**Background**

We sell teaching kits through school suppliers. Their programming courses need a small robot car that follows a taped line and steers round obstacles. Pupils of 12 and up will wire it, program it, knock it about and mend it, so its working parts should stay in view. The lessons are written for an Uno-pattern controller.

**Goals**

- Follow black tape, 25 mm wide, on a pale floor, through bends of 100 mm radius at 0.3 m/s.
- Reach 0.5 m/s on a level floor at nominal voltage, and climb 4 degree ramps, including the sharp edge at the foot.
- Find walls and boxes at least 150 mm high from 50 mm to 2 m away, and up to 75 degrees to either side without turning the car.
- Run 2.5 hours on a charge at a mean draw of 5 W.
- Let pupils replace every working part with a screwdriver and a small spanner.

**Constraints**

- At most 260 mm long, 180 mm wide and 155 mm high in any position, and 550 g with cells.
- Supply: 7.4 V nominal from protected 18650 cells (18.4 x 68 mm), which schools charge in their own chargers. One switch must cut the cells off from everything.
- Controller: Uno outline, hole pattern and socket pattern, with USB type B and a 5.5 x 2.1 mm power jack.
- With the car held, a 10 N push by hand on the obstacle sensor or on a wheel must break nothing.
- Dry classrooms, smooth floors.
- 2,000 cars a year, at a factory cost of about 30 dollars with cells.
- We are a small kit maker. The tooling budget covers five moulds at most, and assembly is by hand at a bench.

**Design reasoning**

## What the classroom asks of the car

I size the drive at the 550 g limit. On a 4 degree ramp, with 0.03 for rolling, the pull is 0.55 x 9.81 x (0.07 + 0.03) = 0.54 N. On 66 mm tyres that is 0.009 N m at each of two wheels.

A bend of 100 mm radius at 0.3 m/s sets the turning. A 10 N push sets the strength of the head and wheels.

## Three wheels, two of them driven

| Choice | Options | Decision |
|---|---|---|
| Running gear | Steered axle; four driven wheels; two driven wheels and a castor | Castor. With 113 mm between axles, a steered axle needs about 48 degrees of lock for the bend. Two more motors and wheels in place of the castor add about 90 g, which breaks the mass limit, and the tyres scrub in every turn. |
| Chassis | Moulded tub; flat cut sheet | Sheet. A tub would take the last mould in the budget, and the largest. |
| Looking sideways | Three fixed range finders; one that pans | One on a servo. Three narrow cones leave gaps between them. |
| Tape sensors | Far forward; between the motors | Between the motors. On the bend the tape lies 100 - √(100² - 35²) = 6 mm aside at 35 mm ahead of the axle, but 40 mm at 80 mm ahead. |

The track is 135 mm, so the outer wheel runs at 0.3 x 167.5/100 = 0.50 m/s in the bend.

## Drive and wheels

Two bought 1:48 gear motors give 200 rpm free and 0.08 N m stalled at 6 V, and are rated at 0.02 N m. That covers the ramp twice over. The L298 bridge loses about 2 V, which leaves 5.4 V and 180 rpm free. With the rolling load the car makes about 0.6 m/s. A better bridge would waste less, but this one is cheap and takes 2 A a side against 1 A stalled.

Each gearbox lies hard against the deck's underside, between two hanging plates. Two M3 x 30 bolts pass through 24.8 mm of plates and gearbox.

The tyre's outer edge stands 34 mm outside the gearbox, at 33 mm radius. A slanting 10 N push there has a lever of up to 47 mm on the acetal shaft. At its flats that is 10 x 47/10 = 47 MPa, against about 60 MPa.

A coupler joins the shaft's two flats to a 12 mm hexagon in the rim. Both fits taper and wedge, and one long screw draws them home.

## Keeping the nose down

About a fifth of the weight rests on the castor, by estimate. That holds the nose down with about 0.1 N m, while two stalled motors can lift it with 0.16 N m. A 3 N press on the switch, 50 mm behind the axle, lifts it too.

A nylon skid stands 73 mm behind the axle and 6.9 mm above the floor. It stops the rearing at 5 to 6 degrees. At the foot of a 4 degree ramp it still clears the floor by about 1.6 mm. A skid 2 mm longer would ground there.

## Seeing the tape and the walls

The two reflective sensors are 32 mm apart, so each is centred 3.5 mm outside the tape. They hang 10.7 mm above the floor, inside their 15 mm range.

The ultrasonic range finder looks out 121 mm above the floor and pans 90 degrees each way. Head and finder weigh about 20 g. A 90 degree turn in 0.25 s needs roughly 0.02 kg x (0.029 m)² x 125 rad/s² = 0.002 N m, and the servo is rated at 0.06 N m.

The head's foot is clamped by the horn's centre screw and by two bolts in its arm. Two gussets run on past the centre screw. With 10 N at the top edge, the section there sees 10 x 56/20.6 = 27 MPa, against about 40 MPa for ABS.

The servo stands upright on the deck. A 3 mm aluminium plate on two posts lies on its ears, 18.5 mm up, and is bolted to them. Hot-melt glue would save these pieces, but pupils have to get the servo off with a screwdriver. With the head off, two screws free the plate, and the servo comes up with it. Unbolted, it drops out of the plate with its lead. A plate under the ears would have to let the lead through its window, where 0.4 mm is left for wires 1.2 mm thick.

A 10 N push from the side at the head's top edge presses the two ears up against the plate with at most 10 x 91/6.1 = 149 N together. The plate's narrow ends then see about 74 MPa. This aluminium bears about 160, acrylic only about 70.

## Pieces and how they are made

| Piece | Count | Material | Process, and what it asks |
|---|---|---|---|
| Deck | 1 | Acrylic, 3 mm | Laser-cut: flat, any pattern of holes, no tool |
| Motor plate | 4 | Acrylic, 3 mm | Laser-cut from the deck's sheet |
| Servo plate | 1 | Aluminium 5052-H32, 3 mm | Laser-cut: flat, no tool |
| Rim | 2 | ABS | Injection moulded, painted; draft, and two slides for the tyre's seat |
| Tyre | 2 | Natural rubber | Compression moulded; hollow, stripped off a core |
| Wheel coupler | 2 | ABS | Injection moulded; cored to even walls |
| Head | 1 | ABS | Injection moulded; one slide under the foot |
| Heat sink | 1 | Aluminium 6063-T6 | Sawn from a finned extrusion, tapped, anodised |
| Controller, driver and line sensor boards | 1 each | FR4 | Etched, placed, soldered |

The motors, servo, castor, range finder, cell holder, switch, connectors and fasteners are bought. At 2,000 cars a year none of them repays a tool of our own.

## Supply and wires

Two 2,200 mAh cells in series hold 2.2 x 7.4 = 16.3 Wh. A resettable fuse and the rocker switch lie in the plus lead ahead of everything else. The fuse holds 1.1 A, against 0.7 A running. It trips at 2.2 A, against 2.3 A with both wheels stalled.

The motor leads rise through 5.5 mm holes in the deck. The line sensors' keyed plug is 11.8 mm wide and passes a 12.5 x 8.5 mm window. The head's four wires hang in a slack loop for the sweep.

## Building and mending it

1. The servo's two posts go on the bare deck first, as the castor covers their screws. Castor, cell holder and skid follow.
2. The motor plates drop in from above and the motors are bolted between them, while the bays for the upper nuts are still open.
3. Line sensors and switch follow. Controller and driver then snap on nylon supports.
4. The servo is bolted to its plate from below, screwed down with it and set to its middle, and the head goes on facing forward.
5. Wires, couplers, wheels and cells come last.

To change a motor, a pupil pulls the wheel, takes off the line sensors, which block the shaft's way down, and unsnaps the driver board to reach the upper nuts.

## Check against the brief

| Target | Verdict |
|---|---|
| 100 mm bends at 0.3 m/s | To be tested: the wheels have the speed, but the short sensor lead gives the program little warning |
| 0.5 m/s on the level | Met by calculation: about 0.6 m/s |
| 4 degree ramp and its foot | Torque met by calculation: 0.009 of 0.02 N m. The foot is to be tested, as the hollow tyres' squash takes from the skid's 1.6 mm |
| Obstacles from 50 mm to 2 m | Within the finder's rating of 20 mm to 4 m, and its eyes, at 121 mm, face a 150 mm box; to be tested on the car |
| 75 degrees to either side | Met: 90 |
| 2.5 h at 5 W | Met by calculation: 16.3/5 = 3.3 h |
| Every part replaceable with hand tools | Missed for the switch, which is glued, for the cell holder and the deck, which it is glued to, and for the fuse, which is sleeved into its lead; met for the rest, as we sell spare motors with their leads soldered on. The switch, bought with leads on, must snap into a screwed plate, and the fuse go into a screw terminal. The plate needs the corner where the fuse and its leads lie, so the places of both and the runs of their wires have to be worked out together |
| 260 x 180 x 155 mm | Met: 229 x 162 x 138 at the head's worst angle |
| 550 g | Met: about 480 g, summed from the parts |
| 7.4 V from 18650 cells; one switch | Met: 2 x 3.7 V in series, and the switch breaks their only plus lead |
| Uno pattern, USB and jack | Met: 68.6 x 53.3 mm, with the Uno's four holes and four socket strips, and both sockets |
| Parts in view, dry rooms, hand assembly | Met: boards, motors and wires lie open, as dry rooms allow, and the car is screwed, snapped, pressed and glued by hand |
| 10 N push | At risk, to be tested: the wheel's shaft, at 47 of about 60 MPa, holds only if the square corner where its flats start adds less than a quarter; if it cracks on trial, it must be metal. The head holds by calculation against a push from front or back, but a push from the side also twists its foot, and that stress has to be worked out before the mould is cut. The servo's gears and output hold by calculation, as they are brass, which bears about 200 MPa. At the end of the bar a slanting push turns the gears with up to 10 x 39 = 390 N mm, against 180 at stall. Acetal teeth of this size bear the stall, so at 60 MPa or less, and the push brings at most 60 x 390/180 = 130 MPa. At the top edge the output sees 10 x 63/9 = 70 MPa if the centre screw takes no share. Acetal bears only about 60 |
| Five moulds | Met: four |
| 30 dollars | Not costed; served by the cut sheet, bought drives and plain bridge, but the servo's brass gears cost more than acetal ones |

Known weak spots:

- Boxes much lower than the finder's eyes can pass unseen.
- Facing forward, the finder stands 7 mm ahead of the deck's nose and meets a wall first. What the head's foot sees from 0.5 x 0.48 x 0.6² = 0.09 J has to be worked out before release; if it is too much, the deck needs a bumper.
- The fuse's trip point is only 0.1 A under the double stall, and one stalled wheel alone may not trip it. On full cells, which leave 6 V behind the bridge, a held motor then turns 6 V x 1.2 A = 7.2 W into heat and can burn a pupil, so each motor needs a resettable fuse of its own that trips well below 1 A.
- The wheels overhang plain plastic bearings, whose wear is to be tried on a running car. If the wheels come to wobble, the shafts need a bearing outside the gearbox.

The motors' fuses, the main fuse's terminal and the switch's plate are not yet in the model that follows. The release and the head's mould wait for them, for a trial of the motors' fuses on a wheel held at full and at low power, and on the ramp, where they must not trip, for the two open sums on the head's foot, for the tests in the table and of the bearings' wear, and for the cost of the changed car.

design.py (build123d, millimetres) builds the pieces and their assembly, and ends with product, the parts list, where each made piece names the folder of its shop programs. Its other words: bodies: what moves as one, the first standing still; joins: how the copies of a body hold; joints: a tree, each at 0 in the pose drawn; couples: gears, screws, belts and cables; rolls: how it runs on the floor; cables: drawn only; order: each copy with the way it comes from, and how far; show: about six seconds of the product at work; along: threaded on before the wire is fixed; in_place: wound, tied or threaded where it sits; yearly: how many are made in a year; spec: the ratings, loads, sizes and flows of such a product; drives: what moves each axis. Part 1 of 3:

FILE: design.py
"""Three-wheeled line-following and obstacle-avoiding robot car. The nose points to -x; the origin lies under the middle of the axle."""

import math
from functools import cache

from build123d import *


UP = (Align.CENTER, Align.CENTER, Align.MIN)
DOWN = (Align.CENTER, Align.CENTER, Align.MAX)
SIDES = (-1, 1)  # left, right
DRAFT, SEAT_DRAFT = 1, 0.6
ROOT_R = 0.6  # inside corners of mouldings
M3_HOLE, M3_WIDE_HOLE = 3.2, 3.4
M2_HOLE = 2.2
TAPPING_D, TAPPING_PILOT = 2.2, 1.7
POST_SCREW_D, POST_PILOT = 1.8, 1.45
PAN_HEADS = {POST_SCREW_D: (3.4, 1.5), 2: (4, 1.6), TAPPING_D: (4.2, 1.8), 3: (5.6, 2.4)}  # thread: across, high
NUTS = {2: (4, 1.6, 2.2), 3: (5.5, 2.4, 4)}  # thread: across flats, hexagon's height, height over the nylon insert
WASHER_T, SPACER_L, STANDOFF_THREAD = 0.5, 10, 8

# Wheel; its z runs outward from the inner face
TYRE_D, TYRE_W, TYRE_WALL = 66, 27, 1.8
TREAD_DEPTH, TREAD_ROWS, SHOULDER_R = 1, 24, 2.8
TRACK = 135
WHEEL_TURN = 10
RIM_D, RIM_SEAT, RIM_WALL, FLANGE_T = 51, 48.6, 1.7, 1.5
BEAD_GRIP = 2  # the tyre's bore is so much smaller than its seat
SPOKES, SPOKE_W, SPOKE_DEPTH, SPOKE_KNEE_R = 12, 2.8, 3.6, 6
SPOKE_FRONT = [(5, 14.2), (15, 24.2), (23.2, 25.2)]  # radius and height at hub, knee and barrel
HUB_D, HUB_BACK, HUB_FLOOR, HUB_FACE = 16.8, 6.5, 11.5, 13.7
HEX_AF = 12  # the 12 mm wheel hexagon of model cars
WHEEL_HOLE = 2.6
COUPLER_D, COUPLER_WALL, COUPLER_SOCKET = 8.6, 1.6, 8
SHAFT_GRIP, HEX_GRIP = 0.1, 0.06  # the coupler is so much tight on the shaft's end, and in the rim

# TT gear motor; its z runs from the inner face to the wheel, the motor lies at -x
BOX_W, BOX_T, BOX_WALL = 22.5, 18.8, 1.2
BOX_FRONT, BOX_REAR, NECK_END, NECK_T = -26.3, 11.3, -35, 17.4
BOX_HOLE_X, BOX_HOLE_PITCH, BOX_LUG = -20.5, 17.5, 14.3
BOX_SCREWS = [(-16, 8.8), (-16, -8.8)]
SHAFT_D, SHAFT_FLATS, SHAFT_OUT = 5.4, 3.7, 9
CAN_D, CAN_FLATS, CAN_FRONT, CAN_END, CAP_END = 20, 15, -24.5, -44, -49.5
HOOK_X, STRAP_T = -30.5, 0.8
BOX_MODULE, BOX_PIN_D = 0.5, 1.5
BOX_STAGES = [(8, 16), (9, 36), (18, 27), (9, 36)]  # pinion and wheel from the motor on: 48 to 1
BOX_PIN_X = -BOX_MODULE * sum(BOX_STAGES[1]) / 2
MOTOR_Y = 28.2  # inner face from the car's middle

# Deck and motor plates
AXLE_Z = TYRE_D / 2
SHEET = 3
DECK_UNDER = AXLE_Z + BOX_W / 2
DECK_TOP = DECK_UNDER + SHEET
DECK_W, NOSE_X, NOSE_SAG, NOSE_CORNER = 102, -130, 8, 14
TAIL_X, TAIL_KNEE, WING_X, WING_SPAN = 79, (71, 38), 38, 122
PLATE_W, PLATE_HEAD_W, PLATE_HEAD_H, PLATE_FOOT, SLOT_PLAY = 10, 15, 4, 5, 0.4
NUT_BAY, SPANNER_BAY = (6, 10), (13, 4)
PLATE_YS = (MOTOR_Y - SHEET / 2, MOTOR_Y + BOX_T + SHEET / 2)
WIRE_HOLE, WIRE_HOLE_D = (-63, 40), 5.5
NOSE_HOLES = [(-123, 27), (-116, 44), (-113, 21), (-71, 46.5), (-57, 46.5), (-46, 46.5)]
NOSE_WINDOWS, WINDOW = [(x, 41) for x in (-93, -85, -77)], (4.5, 8.5)
SPARE_HOLES = [(-15, 0), (0, 0), (15, 0), (0, 35), (22, 25), (30, 41), (60, 28)]
CABLE_SLOT, CABLE_SLOT_SIZE = (-68, 19), (14, 4.5)
SWITCH_WINDOW, SWITCH_WINDOW_SIZE = (-29, 0), (13.5, 8.5)
TAIL_WINDOWS, TAIL_HOLE, TAIL_HOLE_D = [(45, y) for y in (27, 35, 43)], (49, 0), 20
SKID_AT, SKID_POST = (73, 0), 35

# Castor; its z = 0 is the plate's top
CASTOR_X = -113.5
CASTOR_H = DECK_UNDER - SPACER_L
CASTOR_PITCH, CASTOR_PLATE, CASTOR_T = (23, 29), (30, 36), 1
CASTOR_D, CASTOR_W, CASTOR_TRAIL, CASTOR_AXLE = 25, 13, 13.5, 4
CROWN_D, CROWN_DROP, SKIRT_H, FORK_W, KING_PIN, BALL_D = 26, 4.2, 5.5, 17, 5, 2
CASTOR_HOLES = [(CASTOR_X + a * CASTOR_PITCH[0] / 2, b * CASTOR_PITCH[1] / 2) for a in SIDES for b in SIDES]

# Servo; its origin lies in its underside, on the output's axis
PAN_X, PAN = -111.5, 40
SERVO_L, SERVO_W, SERVO_END, SERVO_WALL = 22.8, 12.2, 6.1, 0.9
SERVO_SEAMS, SERVO_H, COLLAR_D, COLLAR_TOP, PIN_COVER_D = (4.5, 16), 22.7, 11.8, 27.5, 5.6
EARS_L, EARS_T, EARS_PITCH = 32.3, 2.5, 27.8
SERVO_MID = SERVO_END - SERVO_L / 2
SERVO_PLATE, SERVO_POST, SERVO_POST_PITCH = (35, 32), 18, 22  # a plate on two posts, each with a washer under it, holds the ears
EARS_TOP = SERVO_SEAMS[1] + EARS_T
SERVO_POSTS = [(PAN_X + SERVO_MID, side * SERVO_POST_PITCH / 2) for side in SIDES]
SERVO_LEAD_Z = 3.6
SERVO_SCREWS = [(SERVO_MID + a * 10.2, b * 4.9) for a in SIDES for b in SIDES]
SERVO_STAGES = [(9, 47), (10, 38), (8, 32), (7, 23)]  # 261 to 1
SERVO_MODULES = (0.2, 0.25, 0.3, 0.4)
SERVO_PIN_X = -SERVO_MODULES[1] * sum(SERVO_STAGES[1]) / 2
SERVO_MOTOR_X = SERVO_PIN_X - SERVO_MODULES[0] * sum(SERVO_STAGES[0]) / 2
SPLINE_D, SPLINE_TEETH, SPLINE_TOP = 4.8, 21, 31  # the micro servo's 21-tooth spline
HORN_TOP, HORN_T, HORN_HUB, HORN_HOLES, HORN_LINK_HOLES = 32.2, 1.5, 7, (12, 17), (5, 7, 9)

# Head; its origin lies on the pan axis in the horn's top, and it looks to -x
HEAD_FACE, HEAD_T, HEAD_CORNER = 25, 2.5, 2
BAR_W, BAR_H, STEM_W, STEM_H, STEM_DROP = 59, 32, 21, 30, 3.5
EYE_Z, EYE_PITCH, EYE_PLAY = 42, 26, 0.6  # the HC-SR04's pitch
FOOT_T, FOOT_W, FOOT_END_D, FOOT_HOLES = 2, 17, 9.6, (0, *HORN_HOLES)
GUSSETS, GUSSET_PITCH = [(HEAD_T - HEAD_FACE, 1.5, 15), (2, 1, 6)], 6.4  # x, thickness and height at the plate and past the pan axis
POST_D, POST_PITCH = 4.2, (41, 17)  # the corner holes of the HC-SR04 range finder
CAN_OD, CAN_ID, CAN_L, CAN_PROUD = 16, 13, 12, 0.3
SONAR_BOARD, SONAR_HOLE = (45, 20), 2
SONAR_X = CAN_L - HEAD_FACE - CAN_PROUD
POSTS = [(a * POST_PITCH[0] / 2, EYE_Z + b * POST_PITCH[1] / 2) for a in SIDES for b in SIDES]

# Boards. Each fitting stands at x, y and an angle on its board, with its first pin at its origin
PCB_T, PITCH, TERMINAL_PITCH = 1.6, 2.54, 5.08
PIN_D, PLUG_L, SOCKET_H = 0.64, 14, 8.5
BOARD_GAP, SUPPORT_D, SUPPORT_PLAY, BARB, BARB_L = 3, 4.8, 0.1, 0.4, 3.5  # snap-in supports under controller and driver
SNAP_ROOM = 0.25  # under each barb, so that it also locks behind a thick sheet or board
PH_PITCH, PH_WAYS, PH_MOUTH, PH_DEPTH, PH_H, PH_PLUG_L = 2, 5, 6.25, 4.85, 4.8, 6.85  # the keyed JST PH plug of the line sensors' lead
CONTROLLER_AT = (-41, -37)
CONTROLLER_OUTLINE = [(0, 0), (66, 0), (66, 2.5), (68.6, 5), (68.6, 38), (66, 40.5), (66, 52), (64.7, 53.3), (0, 53.3)]  # Uno
CONTROLLER_HOLES = [(13.97, 2.54), (15.24, 50.8), (66.04, 7.62), (66.04, 35.56)]  # the Uno's pattern
CONTROLLER_FITTINGS = {  # the four strips have the Uno shield's pattern
    "usb": (8.7, 36.85, 180), "jack": (11.2, 7.6, 0), "reset": (4.9, 49.7, 0),
    "power": (27.94, 2.54, 90), "analogue": (50.8, 2.54, 90), "digital high": (18.8, 50.8, 90), "digital low": (45.72, 50.8, 90),
    "programming": (63.63, 30.48, 0), "line": (63.6, 12.5, 90),
    "inlet capacitor": (17.7, 13.5, 90), "rail capacitor": (17.7, 23.5, 90)}
DRIVER_X, DRIVER_SIDE, DRIVER_PITCH = -11.5, 43, 37
DRIVER_HOLES = [(a * DRIVER_PITCH / 2, b * DRIVER_PITCH / 2) for a in SIDES for b in SIDES]
SINK_W, SINK_H, SINK_FACE, SINK_BASE, SINK_WING, FIN_L, FIN_T, FINS = 23, 24.5, -8, 4, 3, 9, 1.2, 6
CHIP_BACK, CHIP_MID, CHIP_TAB, CHIP_SCREW_Z = 9.58, 8.89, 1.6, 19.5  # Multiwatt 15
DRIVER_FITTINGS = {
    "bridge": (SINK_FACE + CHIP_BACK, -CHIP_MID, 90), "left motor": (3.2, -17.3, 0), "right motor": (8.28, 17.3, 180),
    "supply": (17.3, -11.9, 90), "logic": (13.2, 15.6, 0),
    "inlet capacitor": (-4.5, -16.3, 90), "rail capacitor": (7, 6.5, 90)}
TERMINAL_D, TERMINAL_H, TERMINAL_ENTRY, TERMINAL_PIN, CAGE_W, CAGE_H = 7.5, 10.5, 3.4, 1.2, 3.8, 5

# Line sensors: one forked board that hangs face down between the motors; its origin lies midway between its two posts
LINE_X, LINE_POST, LINE_POST_PITCH = -4, 25, 22
LINE_LEAD, LINE_SPREAD = 35, 32  # the sensors lead the axle, and straddle a 25 tape
LINE_BACK, LINE_CROTCH, PRONG_W, PRONG_TIP = 9, -13, 10, 7
SENSOR_SIZE, LENS_PITCH, LENS_D, PEG_PITCH = (10.2, 5.8, 7), 3.5, 2.9, 3.8  # the TCRT5000 reflective sensor
SENSOR_MID = (2.75, -PITCH / 2)  # from its first pin
LINE_HOLES = [(0, side * LINE_POST_PITCH / 2) for side in SIDES]
LINE_FITTINGS = {"line": (LINE_BACK - PH_MOUTH, -(PH_WAYS - 1) * PH_PITCH / 2, 90),
                 **{name: (-LINE_LEAD - LINE_X - SENSOR_MID[0], -side * LINE_SPREAD / 2 - SENSOR_MID[1], 0) for name, side in zip(("left sensor", "right sensor"), SIDES)}}

# Supply
CELL_D, CELL_L, CELL_PITCH = 18.4, 68, 20  # 18650 with its protection board
HOLDER_X, HOLDER_L, HOLDER_W, HOLDER_H, HOLDER_SIDE, HOLDER_WALL = 48.5, 77, 41, 18, 13, 1.2
HOLDER_HOLES = [(-18, 0), (18, 0)]
CLIP_L, CLIP_PITCH = 18, 34
CELL_Z, CELL_PLUS = HOLDER_WALL + CELL_D / 2, 36
SWITCH_X, SWITCH_RIM, SWITCH_BODY, SWITCH_TILT = 50.5, (15, 10.5, 1.5), (13.2, 8.2, 10.5), 11
SWITCH_TABS, SWITCH_TAB_L, SWITCH_LEAD_Z = (0, 5), 6, -14.5
FUSE_AT, FUSE_SIZE, FUSE_LEADS = (46, -52.5), (15, 8.5, 3.6), 5  # in its sleeve
JUMPER_D, LEAD_D, SERVO_WIRE_D, LINE_WIRE_D = 1.4, 1.7, 1.2, 1.1


def row(count, drill, step=(0, -PITCH)):
    return [(k * step[0], k * step[1], drill, drill) for k in range(count)]


# The holes of each fitting: x, y, length, width
USB_PINS = [(x, y, 0.92, 0.92) for x in (0, 2) for y in (0, -2.5)] + [(4.71, y, 2.33, 2.33) for y in (4.77, -7.27)]
JACK_PINS = [(0, 0, 1, 3), (-6, 0, 1, 3), (-3, -4.7, 3, 1)]
CHIP_PINS = [(k * PITCH / 2, 2 * PITCH * (k % 2), 1, 1) for k in range(15)]
PROGRAMMING_PINS = [(x + k * PITCH, y, *hole) for x, y, *hole in row(3, 1) for k in range(2)]
SENSOR_PEGS = [(SENSOR_MID[0], SENSOR_MID[1] + side * PEG_PITCH / 2, 2.5, 2.5) for side in SIDES] + [(-1.9, -3.72, 1, 1)]
SENSOR_PINS = [(x + k * 2 * SENSOR_MID[0], y, *hole) for x, y, *hole in row(2, 1) for k in range(2)] + SENSOR_PEGS
PINS = {"usb": USB_PINS, "jack": JACK_PINS, "bridge": CHIP_PINS, "power": row(8, 1), "analogue": row(6, 1), "digital high": row(10, 1), "digital low": row(8, 1),
        "programming": PROGRAMMING_PINS, "line": row(PH_WAYS, 0.75, (PH_PITCH, 0)), "logic": row(6, 1), "supply": row(3, 1.52, (TERMINAL_PITCH, 0)),
        "left motor": row(2, 1.52, (TERMINAL_PITCH, 0)), "right motor": row(2, 1.52, (TERMINAL_PITCH, 0)), "left sensor": SENSOR_PINS, "right sensor": SENSOR_PINS}


def mirrored(points):
    """Places on the right of the car, and their twins on the left."""
    return sorted({(x, side * y) for x, y in points for side in SIDES})


def on_board(fitting):
    x, y, angle = fitting
    return Pos(x, y, PCB_T) * Rot(0, 0, angle)


def ratios(stages):
    """Turns of each shaft for one turn of the output, from the motor on."""
    turns = [1]
    for pinion, wheel in reversed(stages):
        turns.insert(0, -turns[0] * wheel / pinion)
    return turns


# Where the units stand
CONTROLLER = Pos(*CONTROLLER_AT, DECK_TOP + BOARD_GAP) * Rot(0, 0, 90)
DRIVER = Pos(DRIVER_X, 0, DECK_TOP + BOARD_GAP)
HOLDER = Pos(HOLDER_X, 0, DECK_TOP) * Rot(0, 0, 90)
SWITCH = Pos(SWITCH_X, -(HOLDER_L + SWITCH_BODY[1]) / 2, DECK_TOP + HOLDER_H) * Rot(0, 0, 180)
FUSE = Pos(*FUSE_AT, DECK_TOP + FUSE_SIZE[2] / 2)
CASTOR = Pos(CASTOR_X, 0, CASTOR_H)
SERVO = Pos(PAN_X, 0, DECK_TOP)
HEAD = SERVO * Pos(0, 0, HORN_TOP) * Rot(0, 0, PAN)
SERVO_PLUG = Pos(-70, -8, 98) * Rot(0, 0, -35) * Rot(0, -20, 0)
MOTORS = [Pos(0, side * MOTOR_Y, AXLE_Z) * Rot(-90 * side, 0, 0) for side in SIDES]
WHEEL_IN = (TRACK - TYRE_W) / 2 - MOTOR_Y
WHEELS = [motor * Pos(0, 0, WHEEL_IN) * Rot(0, 0, WHEEL_TURN) for motor in MOTORS]
LINE = Pos(LINE_X, 0, DECK_UNDER - LINE_POST) * Rot(180, 0, 0)
COUPLER_START = BOX_T + SHAFT_OUT - COUPLER_SOCKET
COUPLER_L = WHEEL_IN + HUB_FLOOR - COUPLER_START


def spots(place, points):
    return [tuple((place * Pos(*p)).position)[:2] for p in points]


SUPPORTS, HOLDER_SCREWS, LINE_POSTS = spots(CONTROLLER, CONTROLLER_HOLES) + spots(DRIVER, DRIVER_HOLES), spots(HOLDER, HOLDER_HOLES), spots(LINE, LINE_HOLES)


# ---------------------------------------------------------------- chassis

def make_deck():
    half = DECK_W / 2
    with BuildPart() as deck:
        with BuildSketch() as plan:
            with BuildLine():
                ThreePointArc((NOSE_X + NOSE_SAG, half), (NOSE_X, 0), (NOSE_X + NOSE_SAG, -half))
                tail = ThreePointArc((TAIL_KNEE[0], -TAIL_KNEE[1]), (TAIL_X, 0), TAIL_KNEE)
                for side in SIDES:
                    Polyline((NOSE_X + NOSE_SAG, side * half), (WING_X, side * half), (WING_X, side * WING_SPAN / 2))
                    TangentArc(tail @ (side > 0), (WING_X, side * WING_SPAN / 2), tangent=side * (tail % (side > 0)))
            make_face()
            fillet(plan.vertices().group_by(Axis.X)[0], NOSE_CORNER)
            fillet([v for v in plan.vertices() if abs(v.X - WING_X) < 0.01], SHEET)
            with Locations(*CASTOR_HOLES, *SUPPORTS, *HOLDER_SCREWS, *LINE_POSTS, *SERVO_POSTS, SKID_AT, *mirrored([*NOSE_HOLES, *SPARE_HOLES])):
                Circle(M3_HOLE / 2, mode=Mode.SUBTRACT)
            with Locations(*mirrored([WIRE_HOLE])):
                Circle(WIRE_HOLE_D / 2, mode=Mode.SUBTRACT)
            with Locations(TAIL_HOLE):
                Circle(TAIL_HOLE_D / 2, mode=Mode.SUBTRACT)
            with Locations(*mirrored(NOSE_WINDOWS)):
                RectangleRounded(*WINDOW, 0.5, mode=Mode.SUBTRACT)
            (first, y), (last, _) = NOSE_WINDOWS[-2:]
            with Locations(((first + last) / 2, y)):  # on the right the last two windows are one, which lets the line sensors' plug through
                RectangleRounded(last - first + WINDOW[0], WINDOW[1], 0.5, mode=Mode.SUBTRACT)
            with Locations(*mirrored(TAIL_WINDOWS)):
                RectangleRounded(*WINDOW[::-1], 0.5, mode=Mode.SUBTRACT)
            with Locations(*mirrored([CABLE_SLOT])):
                SlotOverall(*CABLE_SLOT_SIZE, rotation=90, mode=Mode.SUBTRACT)
            with Locations(SWITCH_WINDOW):
                RectangleRounded(*SWITCH_WINDOW_SIZE, 0.5, mode=Mode.SUBTRACT)
            # A slot for each inner motor plate, with a bay for the upper nut and its spanner, and a notch for each outer one
            with Locations(*mirrored([(BOX_HOLE_X, PLATE_YS[0])])):
                Rectangle(PLATE_W + SLOT_PLAY, SHEET + SLOT_PLAY, mode=Mode.SUBTRACT)
            for length, width in (NUT_BAY, SPANNER_BAY):
                with Locations(*mirrored([(BOX_HOLE_X, MOTOR_Y - SHEET - width / 2)])):
                    Rectangle(length, width, mode=Mode.SUBTRACT)
            with Locations(*mirrored([(BOX_HOLE_X, PLATE_YS[1] + SHEET / 2)])):
                Rectangle(PLATE_W + SLOT_PLAY, 2 * SHEET + SLOT_PLAY, mode=Mode.SUBTRACT)
        extrude(amount=SHEET)
    return deck.part


def make_motor_plate():
    """A T whose head lies on the deck; its origin is level with the axle."""
    shoulder, foot = DECK_TOP - AXLE_Z, -BOX_HOLE_PITCH / 2 - PLATE_FOOT
    with BuildPart() as plate:
        with BuildSketch() as outline:
            with Locations((0, (shoulder + foot) / 2)):
                Rectangle(PLATE_W, shoulder - foot)
            with Locations((0, shoulder + PLATE_HEAD_H / 2)):
                Rectangle(PLATE_HEAD_W, PLATE_HEAD_H)
            levels = outline.vertices().group_by(Axis.Y)
            fillet(levels[0] + levels[-1], 2)
            with GridLocations(0, BOX_HOLE_PITCH, 1, 2):  # wide, so that the gearbox is set hard against the deck before the bolts are drawn
                Circle(M3_WIDE_HOLE / 2, mode=Mode.SUBTRACT)
        extrude(amount=SHEET)
    return plate.part


# ---------------------------------------------------------------- wheels

def spoke_back():
    return [(r, z - SPOKE_DEPTH) for r, z in SPOKE_FRONT]


def make_rim():
    lip, seat = RIM_D / 2, RIM_SEAT / 2
    bore, step = seat - RIM_WALL, spoke_back()[-1][1] - 0.1
    with BuildPart() as fin:
        with BuildSketch(Plane.XY.offset(HUB_BACK)):
            Rectangle(lip, SPOKE_W, align=(Align.MIN, Align.CENTER))
        extrude(amount=TYRE_W - HUB_BACK, taper=DRAFT)
    with BuildPart() as spokes:
        with PolarLocations(0, SPOKES):
            add(fin.part)
        with BuildSketch(Plane.XZ) as section:
            Polygon(*spoke_back(), *SPOKE_FRONT[::-1], align=None)
            fillet(section.vertices().sort_by_distance(SPOKE_FRONT[1])[0], SPOKE_KNEE_R)
        revolve(axis=Axis.Z, mode=Mode.INTERSECT)
    with BuildPart() as rim:
        with BuildSketch(Plane.XZ) as barrel:  # two flanges keep the tyre's beads
            Polygon((bore + 0.3, 0), (lip, 0), (lip, FLANGE_T - 0.1), (seat, FLANGE_T), (seat, TYRE_W - FLANGE_T), (lip, TYRE_W - FLANGE_T + 0.1), (lip, TYRE_W),
                    (bore + 0.1, TYRE_W), (bore, TYRE_W - 2), (bore - 0.8, TYRE_W - 2.4), (bore - 0.9, step), (bore, step - 1.5), align=None)
            chamfer(barrel.vertices().group_by(Axis.Y)[-1], 0.4)
        revolve(axis=Axis.Z)
        with BuildSketch(Plane.XZ):  # hub, dished for the screw's washer
            Polygon((WHEEL_HOLE / 2, HUB_BACK), (HUB_D / 2 - 0.1, HUB_BACK), (HUB_D / 2, HUB_FACE + 0.4), (HUB_D / 2 - 1.2, HUB_FACE + 1.3), (5, HUB_FACE + 1.3),
                    (4, HUB_FACE), (WHEEL_HOLE / 2, HUB_FACE), align=None)
        revolve(axis=Axis.Z)
        add(spokes.part)
        with BuildSketch(Plane.XY.offset(HUB_FLOOR)):
            RegularPolygon(HEX_AF / 2, 6, major_radius=False)
        extrude(amount=HUB_BACK - HUB_FLOOR, taper=-DRAFT / 2, mode=Mode.SUBTRACT)
        chamfer(rim.faces().filter_by(Plane.XY).filter_by(lambda f: abs(f.center().Z - HUB_BACK) < 0.01)[0].inner_wires()[0].edges(), 0.3)
    return rim.part


def tyre_section(depth, inside=False):
    """Half a slice through the tyre, from the bead out to so far under the tread."""
    bead, top = (RIM_SEAT - BEAD_GRIP) / 2, TYRE_D / 2 - depth
    side = TYRE_WALL + 0.4 if inside else 0
    start = FLANGE_T + TYRE_WALL + 0.4 if inside else FLANGE_T
    wall = [(bead, start), (RIM_D / 2 + 0.1, start), (RIM_D / 2 + (1.6 if inside else 0.3), side), (top, side)]
    with BuildSketch(Plane.XZ) as section:
        Polygon(*wall, *[(r, TYRE_W - z) for r, z in wall[::-1]], align=None)
        fillet(section.vertices().group_by(Axis.X)[-1], max(SHOULDER_R - depth / 2 - side, 0.8))
    return section.sketch


def make_tyre():
    row_pitch, edge = math.pi * TYRE_D / TREAD_ROWS, TYRE_W / 2 - 0.5
    # Tread blocks as (round, across): a C and its tongue on each shoulder, and two hooks that interlock in the middle
    shoulder = [(-3.8, edge), (-3.8, 7), (-2.4, 5.8), (2.4, 5.8), (3.8, 7), (3.8, edge), (1.9, edge), (1.9, 7.8), (-1.9, 7.8), (-1.9, edge)]
    tongue = [(-0.9, edge), (-0.9, 8.8), (0.9, 8.8), (0.9, edge)]
    hook = [(1.7, -1.6), (1.7, 3.6), (0.5, 4.8), (-4.8, 4.8), (-6, 3.6), (-6, 2.6), (-1.7, 2.6), (-1.7, -1.6), (-0.4, -1.6), (-0.4, 2.4), (0.4, 2.4), (0.4, -1.6)]
    with BuildPart() as blocks:
        for side in SIDES:
            for outline, shift in ((shoulder, 0), (tongue, 0), (hook, row_pitch / 4)):
                middle = sum(s for s, w in outline) / len(outline)
                turn = math.degrees((side * (middle + shift) + (side + 1) * row_pitch / 4 * (outline is not hook)) / (TYRE_D / 2))
                with BuildSketch(Plane.YZ.rotated((0, 0, turn)).offset(TYRE_D / 2 - 4)):
                    Polygon(*[(side * (s - middle), TYRE_W / 2 + side * w) for s, w in outline][::side], align=None)
                extrude(amount=5, dir=(math.cos(math.radians(turn)), math.sin(math.radians(turn)), 0))
        revolve(tyre_section(0), axis=Axis.Z, mode=Mode.INTERSECT)
    with BuildPart() as tyre:
        revolve(tyre_section(TREAD_DEPTH), axis=Axis.Z)
        with PolarLocations(0, TREAD_ROWS):
            add(blocks.part)
        revolve(tyre_section(TREAD_DEPTH + TYRE_WALL, inside=True), axis=Axis.Z, mode=Mode.SUBTRACT)  # a hollow shell
        with BuildSketch(Plane.XZ):  # two fine rings on each side wall
            with Locations(*[(r, z) for r in (27, 28.2) for z in (0, TYRE_W)]):
                Rectangle(0.5, 0.4)
        revolve(axis=Axis.Z, mode=Mode.SUBTRACT)
    return tyre.part


def two_flats(z, play=0.0):
    with BuildSketch(Plane.XY.offset(z)) as section:
        Circle((SHAFT_D + play) / 2)
        Rectangle(SHAFT_FLATS + play, 2 * SHAFT_D, mode=Mode.INTERSECT)
    return section.sketch


def make_wheel_coupler():
    """Pressed on the TT motor's shaft with its two flats. Its hexagon has the taper of the rim's pocket, and the wheel's screw draws it tight."""
    floor, hexagon = COUPLER_SOCKET + COUPLER_WALL, COUPLER_L - COUPLER_SOCKET
    with BuildPart() as coupler:
        with BuildSketch(Plane.XY.offset(COUPLER_SOCKET)):
            Circle(COUPLER_D / 2)
        extrude(amount=-COUPLER_SOCKET, taper=DRAFT)
        with BuildSketch(Plane.XY.offset(COUPLER_SOCKET)):
            RegularPolygon((HEX_AF + HEX_GRIP) / 2 + hexagon * math.tan(math.radians(DRAFT / 2)), 6, major_radius=False)
        extrude(amount=hexagon, taper=DRAFT / 2)
        chamfer(coupler.faces().sort_by(Axis.Z)[-1].edges(), 0.4)
        fillet(coupler.edges().filter_by(GeomType.CIRCLE).sort_by(Axis.Z)[-1], ROOT_R)
        with BuildSketch(Plane.XZ) as groove:  # cored out round the screw's tube
            inner, outer = WHEEL_HOLE / 2 + COUPLER_WALL - 0.2, HEX_AF / 2 - COUPLER_WALL + 0.2
            Polygon((inner + 0.1, floor), (outer - 0.1, floor), (outer, COUPLER_L), (inner, COUPLER_L), align=None)
            fillet(groove.vertices().group_by(Axis.Y)[0], ROOT_R)
        revolve(axis=Axis.Z, mode=Mode.SUBTRACT)
        extrude(two_flats(COUPLER_SOCKET, -SHAFT_GRIP), amount=-COUPLER_SOCKET, taper=-DRAFT / 2, mode=Mode.SUBTRACT)  # the least draft, so that the shaft wedges
        chamfer(coupler.faces().sort_by(Axis.Z)[0].inner_wires()[0].edges(), 0.3)
        Cone(WHEEL_HOLE / 2 - 0.2, WHEEL_HOLE / 2 + 0.1, COUPLER_L, align=UP, mode=Mode.SUBTRACT)
    return coupler.part


# ---------------------------------------------------------------- head

def foot_top(r):
    """The foot's thickness so far ahead of the pan axis."""
    return FOOT_T + r * math.tan(math.radians(DRAFT / 2))


def make_head():
    back = HEAD_T - HEAD_FACE
    with BuildPart() as foot:  # it reaches over the horn's hub, where the centre screw clamps it, so that the thin arm is not bent alone
        with BuildSketch():
            Polygon((back, -FOOT_W / 2), (0, -FOOT_END_D / 2), (0, FOOT_END_D / 2), (back, FOOT_W / 2), align=None)
            Circle(FOOT_END_D / 2)
        extrude(amount=2 * FOOT_T)
        split(bisect_by=Plane((0, 0, FOOT_T), z_dir=(math.tan(math.radians(DRAFT / 2)), 0, 1)), keep=Keep.BOTTOM)
        for side in SIDES:  # the gussets run on past the centre screw, and carry a bump into the hub
            for x, wide, high in GUSSETS:
                with BuildSketch(Plane.YZ.offset(x)):
                    with Locations((side * GUSSET_PITCH / 2, FOOT_T / 2)):
                        Rectangle(wide, high - FOOT_T / 2, align=(Align.CENTER, Align.MIN))
            loft()
    bar_under, top = STEM_H - STEM_DROP, STEM_H - STEM_DROP + BAR_H
    half = [(STEM_W / 2, -STEM_DROP), (STEM_W / 2, bar_under), (BAR_W / 2, bar_under), (BAR_W / 2, top)]
    with BuildPart() as head:
        with BuildSketch(Plane.YZ.offset(back)) as tee:
            Polygon(*half, *[(-y, z) for y, z in half[::-1]], align=None)
            fillet([v for v in tee.vertices() if abs(v.X) > STEM_W], HEAD_CORNER)
            fillet([v for v in tee.vertices() if abs(v.X) < STEM_W], HEAD_CORNER / 2)
        extrude(amount=-HEAD_T, taper=DRAFT)
        with BuildSketch(Plane.YZ.offset(back)):
            with Locations(*[(side * EYE_PITCH / 2, EYE_Z) for side in SIDES]):
                Circle((CAN_OD + EYE_PLAY) / 2)
        extrude(amount=-HEAD_T, taper=-2 * DRAFT, mode=Mode.SUBTRACT)
        with BuildSketch(Plane.YZ.offset(back)):  # posts for the range finder
            with Locations(*POSTS):
                Circle(POST_D / 2)
        extrude(amount=SONAR_X - back, taper=DRAFT)
        fillet(head.edges().filter_by(GeomType.CIRCLE).filter_by(lambda e: abs(e.radius - POST_D / 2) < 0.01), ROOT_R)
        with BuildSketch(Plane.YZ.offset(SONAR_X)):
            with Locations(*POSTS):
                Circle(POST_PILOT / 2 + 0.05)
        extrude(amount=back - SONAR_X, taper=SEAT_DRAFT, mode=Mode.SUBTRACT)
        add(foot.part)
        fillet([e for e in head.edges().filter_by(Plane.YZ) if abs(e.center().X - back) < 0.01 and abs(e.center().Y) < STEM_W / 2 - 1 and -1 < e.center().Z < bar_under], ROOT_R)
        with Locations(*[(-r, 0, 0) for r in FOOT_HOLES]):
            Cylinder(M2_HOLE / 2, 2 * FOOT_T, align=UP, mode=Mode.SUBTRACT)
    return head.part


def make_sonar_board():
    with BuildPart() as board:
        with BuildSketch(Plane.YZ.offset(SONAR_X)):
            with Locations((0, EYE_Z)):
                RectangleRounded(*SONAR_BOARD, 0.5)
            with Locations(*POSTS):
                Circle(SONAR_HOLE / 2, mode=Mode.SUBTRACT)
        extrude(amount=PCB_T)
        with BuildSketch(Plane.YZ.offset(SONAR_X)):  # crystal
            with Locations((0, EYE_Z + 7)):
                SlotOverall(10, 4)
        extrude(amount=-3.5)
        with Locations(*[(SONAR_X + PCB_T + 0.75, y, EYE_Z) for y in (-13, 0, 13)]):  # amplifier, timer and driver
            Box(1.5, 4, 9)
        with Locations(sonar_pin(1.5)):  # header
            Box(PITCH, 4 * PITCH, PITCH, align=DOWN)
        with Locations(*[sonar_pin(k) for k in range(4)]):
            Cylinder(PIN_D / 2, 6, align=UP)
    return board.part


def sonar_pin(k):
    """The HC-SR04's pins point down behind the stem: facing its cans, 5 V, trigger, echo and ground from left to right."""
    return Pos(SONAR_X + PCB_T + PITCH / 2, (1.5 - k) * PITCH, EYE_Z - SONAR_BOARD[1] / 2) * Rot(180, 0, 0)


def make_transducer_can():
    with BuildPart() as can:
        Cylinder(CAN_OD / 2, CAN_L, align=UP)
        fillet(can.edges().sort_by(Axis.Z)[-1], 0.6)
        with Locations((0, 0, CAN_L)):
            Cylinder(CAN_ID / 2, CAN_L - 2, align=DOWN, mode=Mode.SUBTRACT)
    return can.part


def make_transducer_mesh():
    with BuildPart() as mesh:
        with Locations((0, 0, 2)):
            Cylinder(CAN_ID / 2, CAN_L - 2.6, align=UP)
        with BuildSketch(Plane.XY.offset(CAN_L - 0.6)):
            with Locations(*[p for p in GridLocations(1.5, 1.5, 7, 7).local_locations if p.position.length < CAN_ID / 2 - 1.4]):
                Rectangle(1, 1)
        extrude(amount=-0.6, mode=Mode.SUBTRACT)
    return mesh.part


# ---------------------------------------------------------------- gear trains of the bought motors and servo

def teeth(module, count, z, tooth_ahead):
    """A spur gear's outline at height z, with a tooth toward +x, or else a gap toward -x."""
    r, start = module * count / 2, 0 if tooth_ahead else math.pi + math.pi / count
    flank = [(r - 1.1 * module, 0.5 * module if count < 12 else 0.8 * module), (r, 0.62 * module), (r + 0.8 * module, 0.22 * module)]
    tooth = [(radius, -half / radius) for radius, half in flank] + [(radius, half / radius) for radius, half in flank[::-1]]
    with BuildSketch(Plane.XY.offset(z)) as outline:
        Polygon(*[(radius * math.cos(a := start + 2 * math.pi * k / count + off), radius * math.sin(a)) for k in range(count) for radius, off in tooth], align=None)
    return outline.sketch


def compound_gear(wheel, pinion, hub, bore, tooth_ahead):
    """wheel and pinion: module, teeth, from, to; hub: diameter, from, to."""
    with BuildPart() as gear:
        for (module, count, low, high), ahead in zip((wheel, pinion), tooth_ahead):
            extrude(teeth(module, count, low, ahead), amount=high - low)
        with Locations((0, 0, hub[1])):
            Cylinder(hub[0] / 2, hub[2] - hub[1], align=UP)
        Cylinder(bore / 2, 60, mode=Mode.SUBTRACT)
    return gear.part


# ---------------------------------------------------------------- TT gear motor

def can_section(x, d, flats):
    with BuildSketch(Plane.YZ.offset(x)) as section:
        with Locations((0, BOX_T / 2)):
            Circle(d / 2)
            Rectangle(d, flats, mode=Mode.INTERSECT)
    return section.sketch


def along_motor(x):
    return Pos(x, 0, BOX_T / 2) * Rot(0, 90, 0)


@cache
def gearbox():
    holes = [(BOX_HOLE_X, side * BOX_HOLE_PITCH / 2) for side in SIDES]
    with BuildPart() as box:
        with Locations(((BOX_FRONT + BOX_REAR) / 2, 0)):
            Box(BOX_REAR - BOX_FRONT, BOX_W, BOX_T, align=UP)
        fillet(box.edges().filter_by(Axis.Z).group_by(Axis.X)[-1], 5)
        extrude(can_section(BOX_FRONT, BOX_W - 0.2, NECK_T), amount=NECK_END - BOX_FRONT)
        with Locations((BOX_LUG - 1, 0, BOX_T / 2)):
            Box(7.4, 5.4, 3)
        with Locations(*[(HOOK_X, 0, BOX_T / 2 + side * (NECK_T / 2 + 0.9)) for side in SIDES]):
            Box(3.5, 5, 1.8)  # hooks for the strap
        with Locations((BOX_PIN_X, 0)):
            Cylinder(2, 2, align=DOWN)
        with BuildSketch(Plane.XY.offset(BOX_WALL)):  # room for the gears
            with Locations(((CAN_FRONT + BOX_REAR - BOX_WALL) / 2, 0)):
                RectangleRounded(BOX_REAR - BOX_WALL - CAN_FRONT, BOX_W - 2 * BOX_WALL, 3.8)
            with Locations(*holes, *BOX_SCREWS):
                Circle(2.2, mode=Mode.SUBTRACT)
        extrude(amount=BOX_T - 2 * BOX_WALL, mode=Mode.SUBTRACT)
        extrude(can_section(CAN_FRONT, CAN_D, CAN_FLATS), amount=NECK_END - CAN_FRONT, mode=Mode.SUBTRACT)
        with Locations(*holes, (BOX_LUG, 0)):
            Cylinder(1.55, 3 * BOX_T, mode=Mode.SUBTRACT)
        Cylinder(SHAFT_D / 2 + 0.05, 3 * BOX_T, mode=Mode.SUBTRACT)  # the shaft's two plain bearings
        with Locations((BOX_PIN_X, 0, BOX_T / 2)):
            Cylinder(BOX_PIN_D / 2, BOX_T - BOX_WALL, mode=Mode.SUBTRACT)
        add(make_gearbox_screws(), mode=Mode.SUBTRACT)
    return box.part


def make_gearbox_half(keep):
    with BuildPart() as half:
        add(gearbox())
        split(bisect_by=Plane.XY.offset(BOX_T / 2), keep=keep)
    return half.part


def make_gearbox_screws():
    with BuildPart() as screws:
        with Locations(*[(x, y, BOX_T) for x, y in BOX_SCREWS]):
            Cylinder(1.7, 1.3, align=DOWN)
            Cylinder(0.9, 14, align=DOWN)
    return screws.part


def make_motor_can():
    with BuildPart() as can:
        extrude(can_section(CAN_FRONT, CAN_D, CAN_FLATS), amount=CAN_END - CAN_FRONT)
        extrude(can_section(CAN_FRONT - 0.6, CAN_D - 1.2, CAN_FLATS - 1.2), amount=CAN_END - CAN_FRONT, mode=Mode.SUBTRACT)
        with Locations(along_motor(CAN_FRONT)):
            Cylinder(3, 1.5, align=UP)  # front bush
            Cylinder(1.03, 6, mode=Mode.SUBTRACT)
        with Locations(*[along_motor(CAN_END + 4.5) * Rot(0, 0, turn) * Pos(CAN_D / 2, 0) for turn in (52, 128, 232, 308)]):
            Box(0.6, 1.6, 1.2, mode=Mode.SUBTRACT)  # stakes behind the magnets
    return can.part


def make_motor_magnets():
    with BuildPart() as magnets:
        extrude(can_section(CAN_FRONT - 3, CAN_D - 1.2, CAN_FLATS - 3), amount=-12)
        with Locations(along_motor(CAN_FRONT)):
            Cylinder(6.6, 40, mode=Mode.SUBTRACT)
    return magnets.part


def make_motor_cap():
    with BuildPart() as cap:
        extrude(can_section(CAN_END, CAN_D, CAN_FLATS), amount=CAP_END - CAN_END)
        with Locations(along_motor(CAP_END)):
            Cylinder(5, 2, align=DOWN)  # rear bush
        with Locations(along_motor(CAN_END)):
            Cylinder(5, 4.5, align=DOWN, mode=Mode.SUBTRACT)
            Cylinder(1.03, 20, mode=Mode.SUBTRACT)
        with Locations(*[(CAN_END - 3, y, BOX_T / 2 - CAN_FLATS / 2) for y in (-5.5, 5.5)]):
            Box(2.2, 0.5, 2, align=DOWN)  # solder tabs
        with Locations(*[(CAP_END, side * CAN_D / 2, BOX_T / 2) for side in SIDES]):
            Box(8, 2.4, 3, mode=Mode.SUBTRACT)  # notches for the can's clinched tabs
    return cap.part


def make_motor_rotor():
    """Shaft, pinion, three-pole armature and commutator; its z is the motor's x."""
    pinion_x = BOX_PIN_X - BOX_MODULE * BOX_STAGES[0][1] / 2
    with BuildPart() as rotor:
        with Locations((0, 0, CAP_END - 2.4)):
            Cylinder(1, pinion_x - CAP_END + 2.4, align=UP)
        extrude(teeth(BOX_MODULE, BOX_STAGES[0][0], pinion_x - 2, True), amount=3)
        with BuildSketch(Plane.XY.offset(CAN_FRONT - 3)):
            Circle(6.2)
            with PolarLocations(5.5, 3):
                Rectangle(5, 1.6, mode=Mode.SUBTRACT)
        extrude(amount=-12)
        with Locations((0, 0, CAN_END - 4.4)):
            Cylinder(2, CAN_FRONT - CAN_END + 3.7, align=UP)
    return rotor.part


def make_motor_strap():
    with BuildPart() as strap:
        with BuildSketch(Plane.YZ.offset(CAP_END)):
            with Locations((0, BOX_T / 2)):
                Circle(8.5)
                Rectangle(8, NECK_T + 2 * STRAP_T)
                Circle(5.1, mode=Mode.SUBTRACT)
        extrude(amount=-STRAP_T)
        with BuildSketch(*[Plane.XY.offset(BOX_T / 2 + z) for z in (NECK_T / 2, -NECK_T / 2 - STRAP_T)]):
            with Locations(((CAP_END + HOOK_X) / 2, 0)):
                Rectangle(HOOK_X - CAP_END, 8)
            with Locations((HOOK_X - 1, 0)):
                RectangleRounded(9.5, 11.5, 1.5)
            with Locations((HOOK_X, 0)):
                Rectangle(3.5, 5.4, mode=Mode.SUBTRACT)
        extrude(amount=STRAP_T)
    return strap.part


def make_crown_gear():
    count = BOX_STAGES[0][1]
    with BuildPart() as crown:
        extrude(teeth(BOX_MODULE, BOX_STAGES[1][0], BOX_WALL + 0.1, True), amount=3.8)
        with Locations((0, 0, 5)):
            Cylinder(BOX_MODULE * count / 2 + 0.8, 1.9, align=UP)
            Cylinder(1.8, 7.1, align=UP)
        with BuildSketch(Plane.XY.offset(6.9)):
            with PolarLocations(BOX_MODULE * count / 2, count, start_angle=180 / count):
                Rectangle(1.4, 0.55)
        extrude(amount=0.8, taper=12)
        Cylinder(BOX_PIN_D / 2 + 0.04, 60, mode=Mode.SUBTRACT)
    return crown.part


def make_gearbox_gear(stage):
    wheel, pinion = BOX_STAGES[stage][1], BOX_STAGES[stage + 1][0]
    if stage == 1:  # slips over the output shaft's inner end, and runs loose on it
        return compound_gear((BOX_MODULE, wheel, 2, 4.6), (BOX_MODULE, pinion, 12, 14.4), (SHAFT_D + 2, 1.4, 12), SHAFT_D + 0.1, (False, False))
    return compound_gear((BOX_MODULE, wheel, 12.2, 14.2), (BOX_MODULE, pinion, 14.2, 17.4), (3.2, 12.2, 17.5), BOX_PIN_D + 0.08, (True, True))


def make_output_shaft():
    with BuildPart() as shaft:
        extrude(two_flats(0), amount=-SHAFT_OUT)
        extrude(two_flats(BOX_T), amount=SHAFT_OUT)
        Cylinder(SHAFT_D / 2, BOX_T, align=UP)
        extrude(teeth(BOX_MODULE, BOX_STAGES[-1][1], 14.5, False), amount=3)
        chamfer(shaft.faces().sort_by(Axis.Z)[-1].edges(), 0.3)
        with Locations((0, 0, BOX_T + SHAFT_OUT)):
            Cylinder(TAPPING_PILOT / 2, SHAFT_OUT, align=DOWN, mode=Mode.SUBTRACT)
    return shaft.part


def make_pin(d, length):
    with BuildPart() as pin:
        Cylinder(d / 2, length, align=UP)
    return pin.part


# ---------------------------------------------------------------- servo

SERVO_PIN = (SERVO_SEAMS[1] - 1, COLLAR_TOP - 0.5)


@cache
def servo_case():
    with BuildPart() as case:
        with Locations((SERVO_MID, 0)):
            Box(SERVO_L, SERVO_W, SERVO_H, align=UP)
        fillet(case.edges().filter_by(Axis.Z), 0.6)
        with BuildSketch(Plane.XY.offset(SERVO_SEAMS[1])):
            with Locations((SERVO_MID, 0)):
                RectangleRounded(EARS_L, SERVO_W, 1)
                with GridLocations(EARS_PITCH, 0, 2, 1):
                    Circle(M2_HOLE / 2, mode=Mode.SUBTRACT)
                with GridLocations(EARS_L - 1.5, 0, 2, 1):
                    Rectangle(3, 1.1, mode=Mode.SUBTRACT)
        extrude(amount=EARS_T)
        with BuildSketch(Plane.XY.offset(SERVO_H)):
            Circle(COLLAR_D / 2)
            with Locations((SERVO_PIN_X, 0)):
                Circle(PIN_COVER_D / 2)
        extrude(amount=COLLAR_TOP - SERVO_H)
        for low, high in ((SERVO_WALL, SERVO_PIN[0]), (SERVO_SEAMS[1], SERVO_H - SERVO_WALL)):  # rooms for the motor and the gears
            with BuildSketch(Plane.XY.offset(low)):
                with Locations((SERVO_MID, 0)):
                    Rectangle(SERVO_L - 2 * SERVO_WALL, SERVO_W - 2 * SERVO_WALL)
                with Locations(*SERVO_SCREWS):
                    Circle(1.1, mode=Mode.SUBTRACT)
            extrude(amount=high - low, mode=Mode.SUBTRACT)
        with BuildSketch(Plane.XY.offset(SERVO_SEAMS[1])):
            Circle(COLLAR_D / 2 - 0.8)
            with Locations((SERVO_PIN_X, 0)):
                Circle(PIN_COVER_D / 2 - 0.8)
        extrude(amount=COLLAR_TOP - SERVO_WALL - SERVO_SEAMS[1], mode=Mode.SUBTRACT)
        with Locations((0, 0, COLLAR_TOP)):
            Cylinder(SPLINE_D / 2 + 0.05, 2, align=DOWN, mode=Mode.SUBTRACT)  # the output's plain bearing
        with Locations((0, 0, SERVO_SEAMS[1]), (SERVO_MOTOR_X, 0, SERVO_SEAMS[1])):
            Cylinder(0.7, 2, align=DOWN, mode=Mode.SUBTRACT)
        with Locations((SERVO_PIN_X, 0, SERVO_PIN[0])):
            Cylinder(0.5, SERVO_PIN[1] - SERVO_PIN[0], align=UP, mode=Mode.SUBTRACT)
        with Locations((SERVO_END, 0, SERVO_LEAD_Z)):
            Box(3, 3 * SERVO_WIRE_D + 0.8, 1.8, mode=Mode.SUBTRACT)  # the lead's way out
        add(make_servo_screws(), mode=Mode.SUBTRACT)
    return case.part


def make_servo_shell(low, high):
    with BuildPart() as shell:
        add(servo_case())
        with Locations((0, 0, low)):
            Box(2 * EARS_L, 2 * SERVO_W, high - low, align=UP, mode=Mode.INTERSECT)
    return shell.part


def make_servo_screws():
    with BuildPart() as screws:
        with Locations(*SERVO_SCREWS):
            Cylinder(0.9, 0.8, align=UP)
            Cylinder(0.5, 20, align=UP)
    return screws.part


def make_servo_motor():
    with BuildPart() as motor:
        with BuildSketch(Plane.XY.offset(3)):
            with Locations((SERVO_MOTOR_X, 0)):
                Circle(5)
                Rectangle(8, 10, mode=Mode.INTERSECT)
        extrude(amount=SERVO_PIN[0] - 3)
        with Locations((SERVO_MOTOR_X, 0, 4)):
            Cylinder(3.1, 10, align=UP, mode=Mode.SUBTRACT)
            Cylinder(0.53, 12, align=UP, mode=Mode.SUBTRACT)
    return motor.part


def make_servo_rotor():
    with BuildPart() as rotor:
        with Locations((0, 0, 4.1)):
            Cylinder(3, 9.8, align=UP)
            Cylinder(0.5, 13, align=UP)
        extrude(teeth(SERVO_MODULES[0], SERVO_STAGES[0][0], 16.1, True), amount=1.4)
    return rotor.part


def make_servo_gear(stage):
    low, step, high = ((16.1, 17.3, 19.1), (17.5, 18.9, 20.9), (19.2, 20.7, 26.5))[stage]
    wheel, pinion = (SERVO_MODULES[stage], SERVO_STAGES[stage][1], low, step), (SERVO_MODULES[stage + 1], SERVO_STAGES[stage + 1][0], step, high)
    return compound_gear(wheel, pinion, (1.6, 16.1 if stage == 1 else low, high), 1.08, ((False, True), (False, False), (True, True))[stage])


def spline(z, play=0.0):
    with BuildSketch(Plane.XY.offset(z)) as section:
        Polygon(*[((r := SPLINE_D / 2 + play - 0.25 * (k % 2)) * math.cos(a := math.pi * k / SPLINE_TEETH), r * math.sin(a)) for k in range(2 * SPLINE_TEETH)], align=None)
    return section.sketch


def make_servo_output():
    with BuildPart() as output:
        with Locations((0, 0, 11)):
            Cylinder(0.5, 11, align=UP)  # spindle that turns the potentiometer
        extrude(teeth(SERVO_MODULES[-1], SERVO_STAGES[-1][1], 21, False), amount=3.5)
        with Locations((0, 0, 24.5)):
            Cylinder(3.2, 2, align=UP)
            Cylinder(SPLINE_D / 2, COLLAR_TOP - 24.3, align=UP)
        extrude(spline(COLLAR_TOP), amount=SPLINE_TOP - COLLAR_TOP)
        with Locations((0, 0, SPLINE_TOP)):
            Cylinder(1, 6, align=DOWN, mode=Mode.SUBTRACT)
    return output.part


def make_servo_potentiometer():
    with BuildPart() as pot:
        with Locations((0, 0, SERVO_PIN[0])):
            Cylinder(4.5, 4.5, align=DOWN)
            Cylinder(0.54, 4.1, align=DOWN, mode=Mode.SUBTRACT)
        with Locations(*[(-3, y, 3) for y in (-2, 0, 2)]):
            Cylinder(0.3, 8, align=UP)  # its three leads to the board
    return pot.part


def make_servo_board():
    with BuildPart() as board:
        with Locations((SERVO_MID - 0.5, 0, 2.2)):
            Box(19, 7.4, 0.8, align=UP)
            Box(5, 4, SERVO_WALL + 0.4, align=DOWN)
    return board.part

def make_servo_horn():
    """Its origin lies in its top; the arm points to -x."""
    with BuildPart() as horn:
        with BuildSketch():
            Circle(HORN_HUB / 2)
            with Locations((-HORN_HOLES[-1], 0)):
                Circle(2.5)
            Polygon((0, 3.2), (-HORN_HOLES[-1], 2.5), (-HORN_HOLES[-1], -2.5), (0, -3.2), align=None)
            with Locations((0, 0), *[(-r, 0) for r in HORN_HOLES]):
                Circle(M2_HOLE / 2, mode=Mode.SUBTRACT)
            with Locations(*[(-r, 0) for r in HORN_LINK_HOLES]):
                Circle(0.5, mode=Mode.SUBTRACT)
        extrude(amount=-HORN_T)
        Cylinder(HORN_HUB / 2, HORN_TOP - COLLAR_TOP - 0.5, align=DOWN)
        Cylinder(M2_HOLE / 2, 10, mode=Mode.SUBTRACT)
        extrude(spline(SPLINE_TOP - HORN_TOP, 0.01), amount=-5, mode=Mode.SUBTRACT)
    return horn.part


def make_servo_plate():
    """It lies on the ears, so that the servo comes in from below and its lead stays out of the window; the origin is the servo's middle."""
    with BuildPart() as plate:
        with BuildSketch():
            RectangleRounded(*SERVO_PLATE, SHEET)
            Rectangle(SERVO_L + SLOT_PLAY, SERVO_W + SLOT_PLAY, mode=Mode.SUBTRACT)
            with GridLocations(EARS_PITCH, 0, 2, 1):
                Circle(M2_HOLE / 2, mode=Mode.SUBTRACT)
            with GridLocations(0, SERVO_POST_PITCH, 1, 2):
                Circle(M3_HOLE / 2, mode=Mode.SUBTRACT)
        extrude(amount=SHEET)
    return plate.part


# ---------------------------------------------------------------- castor

CASTOR_AXLE_AT = (-CASTOR_TRAIL, 0, CASTOR_D / 2 - CASTOR_H)
RACE_UNDER = CROWN_DROP + CASTOR_T + BALL_D


def make_castor_plate():
    with BuildPart() as plate:
        with BuildSketch():
            RectangleRounded(*CASTOR_PLATE, 3.5)
            with GridLocations(*CASTOR_PITCH, 2, 2):
                Circle(1.7, mode=Mode.SUBTRACT)
        extrude(amount=-CASTOR_T)
        with BuildSketch(Plane.XZ):  # upper race, king pin, lower race and rivet head
            Polygon((0, -CASTOR_T), (12, -CASTOR_T), (11, BALL_D - CROWN_DROP), (KING_PIN / 2, BALL_D - CROWN_DROP), (KING_PIN / 2, -RACE_UNDER), (8, -RACE_UNDER),
                    (8, -RACE_UNDER - 0.8), (3.5, -RACE_UNDER - 0.8), (2.5, -RACE_UNDER - 1.5), (0, -RACE_UNDER - 1.5), align=None)
        revolve(axis=Axis.Z)
        with BuildSketch(Plane.XZ):  # the race's hollow in the top
            Polygon((4, 0), (5, -1.2), (10, -1.2), (11.2, 0), align=None)
        revolve(axis=Axis.Z, mode=Mode.SUBTRACT)
    return plate.part


def make_castor_balls():
    with BuildPart() as balls:
        for radius, count, z in ((9.5, 18, BALL_D / 2 - CROWN_DROP), (6.5, 12, BALL_D / 2 - RACE_UNDER)):
            with Locations((0, 0, z)):
                with PolarLocations(radius, count):
                    Sphere(BALL_D / 2)
    return balls.part


def fork_plan(z, inset):
    r, half = CROWN_D / 2 - inset, FORK_W / 2 - inset
    with BuildSketch(Plane.XY.offset(z)) as plan:
        Circle(r)
        Rectangle(2 * CASTOR_TRAIL, 2 * half, align=(Align.MAX, Align.CENTER))
        fillet([v for v in plan.vertices() if -r < v.X < 0], 5 + inset)
    return plan.sketch


def make_castor_fork():
    axle_x, _, axle_z = CASTOR_AXLE_AT
    with BuildPart() as fork:
        extrude(fork_plan(-CROWN_DROP, 0), amount=-CASTOR_H)
        chamfer([e for e in fork.faces().sort_by(Axis.Z)[-1].edges() if e.center().X > 1 - 2 * CASTOR_TRAIL], 0.7)
        extrude(fork_plan(-CROWN_DROP - CASTOR_T, CASTOR_T), amount=-CASTOR_H, mode=Mode.SUBTRACT)
        with BuildSketch(Plane.XZ):  # from the side: a skirt round the crown that runs down to the axle
            Polygon((axle_x - 0.5, 0), (axle_x - 4, axle_z + 0.5), (axle_x + 2.8, axle_z - 2.8), (5, -CROWN_DROP - SKIRT_H), (CROWN_D, -CROWN_DROP - SKIRT_H), (CROWN_D, 0), align=None)
            with Locations((axle_x, axle_z)):
                Circle(4.1)
        extrude(amount=CROWN_D, both=True, mode=Mode.INTERSECT)
        with Locations((0, 0, -CROWN_DROP)):  # the rim that keeps the balls
            Cylinder(11.6, 1, align=UP)
            Cylinder(10.6, 1, align=UP, mode=Mode.SUBTRACT)
        Cylinder(KING_PIN / 2 + 0.05, CASTOR_H, mode=Mode.SUBTRACT)
        with Locations(CASTOR_AXLE_AT):
            Cylinder(CASTOR_AXLE / 2, CROWN_D, rotation=(90, 0, 0), mode=Mode.SUBTRACT)
    return fork.part


def make_castor_axle():
    with BuildPart() as axle:
        Cylinder(3.4, FORK_W + 2.2)
        fillet(axle.edges().filter_by(GeomType.CIRCLE), 0.9)
        Cylinder(3.4, FORK_W, mode=Mode.SUBTRACT)
        Cylinder(CASTOR_AXLE / 2, FORK_W)
        with Locations(*[(0, 0, side * (FORK_W / 2 + 1.1)) for side in SIDES]):
            Cylinder(1.4, 2, mode=Mode.SUBTRACT)  # rolled over at both ends
    return axle.part


def make_castor_wheel():
    with BuildPart() as wheel:
        Cylinder(CASTOR_D / 2, CASTOR_W)
        fillet(wheel.edges().filter_by(GeomType.CIRCLE), 2.2)
        with Locations(*[(0, 0, side * CASTOR_W / 2) for side in SIDES]):
            Cylinder(CASTOR_D / 2 - 3.5, 2, mode=Mode.SUBTRACT)
        Cylinder(3.8, FORK_W - 2 * CASTOR_T - 0.4)
        Cylinder(CASTOR_AXLE / 2 + 0.1, FORK_W, mode=Mode.SUBTRACT)
    return wheel.part


# ---------------------------------------------------------------- boards and what is soldered to them

def pin_holes(fittings):
    with BuildSketch() as holes:
        for name, (x, y, angle) in fittings.items():
            for u, v, long, wide in PINS.get(name, ()):
                with Locations(Pos(x, y) * Rot(0, 0, angle) * Pos(u, v)):
                    if long == wide:
                        Circle(long / 2)
                    else:
                        SlotOverall(max(long, wide), min(long, wide), rotation=90 * (wide > long))
    return holes.sketch


def make_controller_board():
    with BuildPart() as board:
        with BuildSketch():
            Polygon(*CONTROLLER_OUTLINE, align=None)
            with Locations(*CONTROLLER_HOLES):
                Circle(M3_HOLE / 2, mode=Mode.SUBTRACT)
        extrude(amount=PCB_T)
        extrude(pin_holes(CONTROLLER_FITTINGS), amount=PCB_T, mode=Mode.SUBTRACT)
    return board.part


def make_driver_board():
    with BuildPart() as board:
        with BuildSketch():
            RectangleRounded(DRIVER_SIDE, DRIVER_SIDE, 1.5)
            with Locations(*DRIVER_HOLES):
                Circle(M3_HOLE / 2, mode=Mode.SUBTRACT)
        extrude(amount=PCB_T)
        extrude(pin_holes(DRIVER_FITTINGS), amount=PCB_T, mode=Mode.SUBTRACT)
    return board.part


def make_line_sensor_board():
    tip = -LINE_LEAD - LINE_X - PRONG_TIP
    with BuildPart() as board:
        with BuildSketch() as fork:
            with Locations(((LINE_BACK + tip) / 2, 0)):
                Rectangle(LINE_BACK - tip, LINE_SPREAD + PRONG_W)
            with Locations((tip, 0)):
                Rectangle(2 * (LINE_CROTCH - tip), LINE_SPREAD - PRONG_W, mode=Mode.SUBTRACT)
            fillet(fork.vertices(), 2)
            with Locations(*LINE_HOLES):
                Circle(M3_HOLE / 2, mode=Mode.SUBTRACT)
        extrude(amount=PCB_T)
        extrude(pin_holes(LINE_FITTINGS), amount=PCB_T, mode=Mode.SUBTRACT)
    return board.part


def make_board_support():
    """Its collar stands on the deck, and an arrowhead with two springy wings locks at each end."""
    stem = (M3_HOLE - SUPPORT_PLAY) / 2
    with BuildPart() as support:
        for face, way, panel in ((0, -1, SHEET), (BOARD_GAP, 1, PCB_T)):
            catch = face + way * (panel + SNAP_ROOM)
            with BuildSketch(Plane.XZ):
                Polygon(*[(r, catch + way * z) for r, z in ((0, -0.5), (0.4, -0.5), (0.4, BARB_L - 1.1), (stem - 0.1, 0), (M3_HOLE / 2 + BARB, 0), (0.6, BARB_L), (0, BARB_L))], align=None)
            revolve(axis=Axis.Z)
        Box(SUPPORT_D, 1.8, 10 * BARB_L, mode=Mode.INTERSECT)
        with Locations((0, 0, 0.4 - SHEET - SNAP_ROOM)):
            Cylinder(stem, SHEET + BOARD_GAP + PCB_T + 2 * SNAP_ROOM - 0.8, align=UP)
        Cylinder(SUPPORT_D / 2, BOARD_GAP, align=UP)
    return support.part


def legs(pins, rise=0.5):
    with BuildPart() as tails:
        for x, y, long, wide in pins:
            with Locations((x, y, -PCB_T - 0.9)):
                if long == wide:
                    Cylinder(long / 2 - 0.15, PCB_T + 0.9 + rise, align=UP)
                else:
                    Box(long - 0.6 - 0.2 * (long > wide), wide - 0.6 - 0.2 * (wide > long), PCB_T + 0.9 + rise, align=UP)
    return tails.part


USB_MOUTH, USB_MID, USB_SIZE = 15, -1.25, (16.4, 12, 10.8)  # USB type B
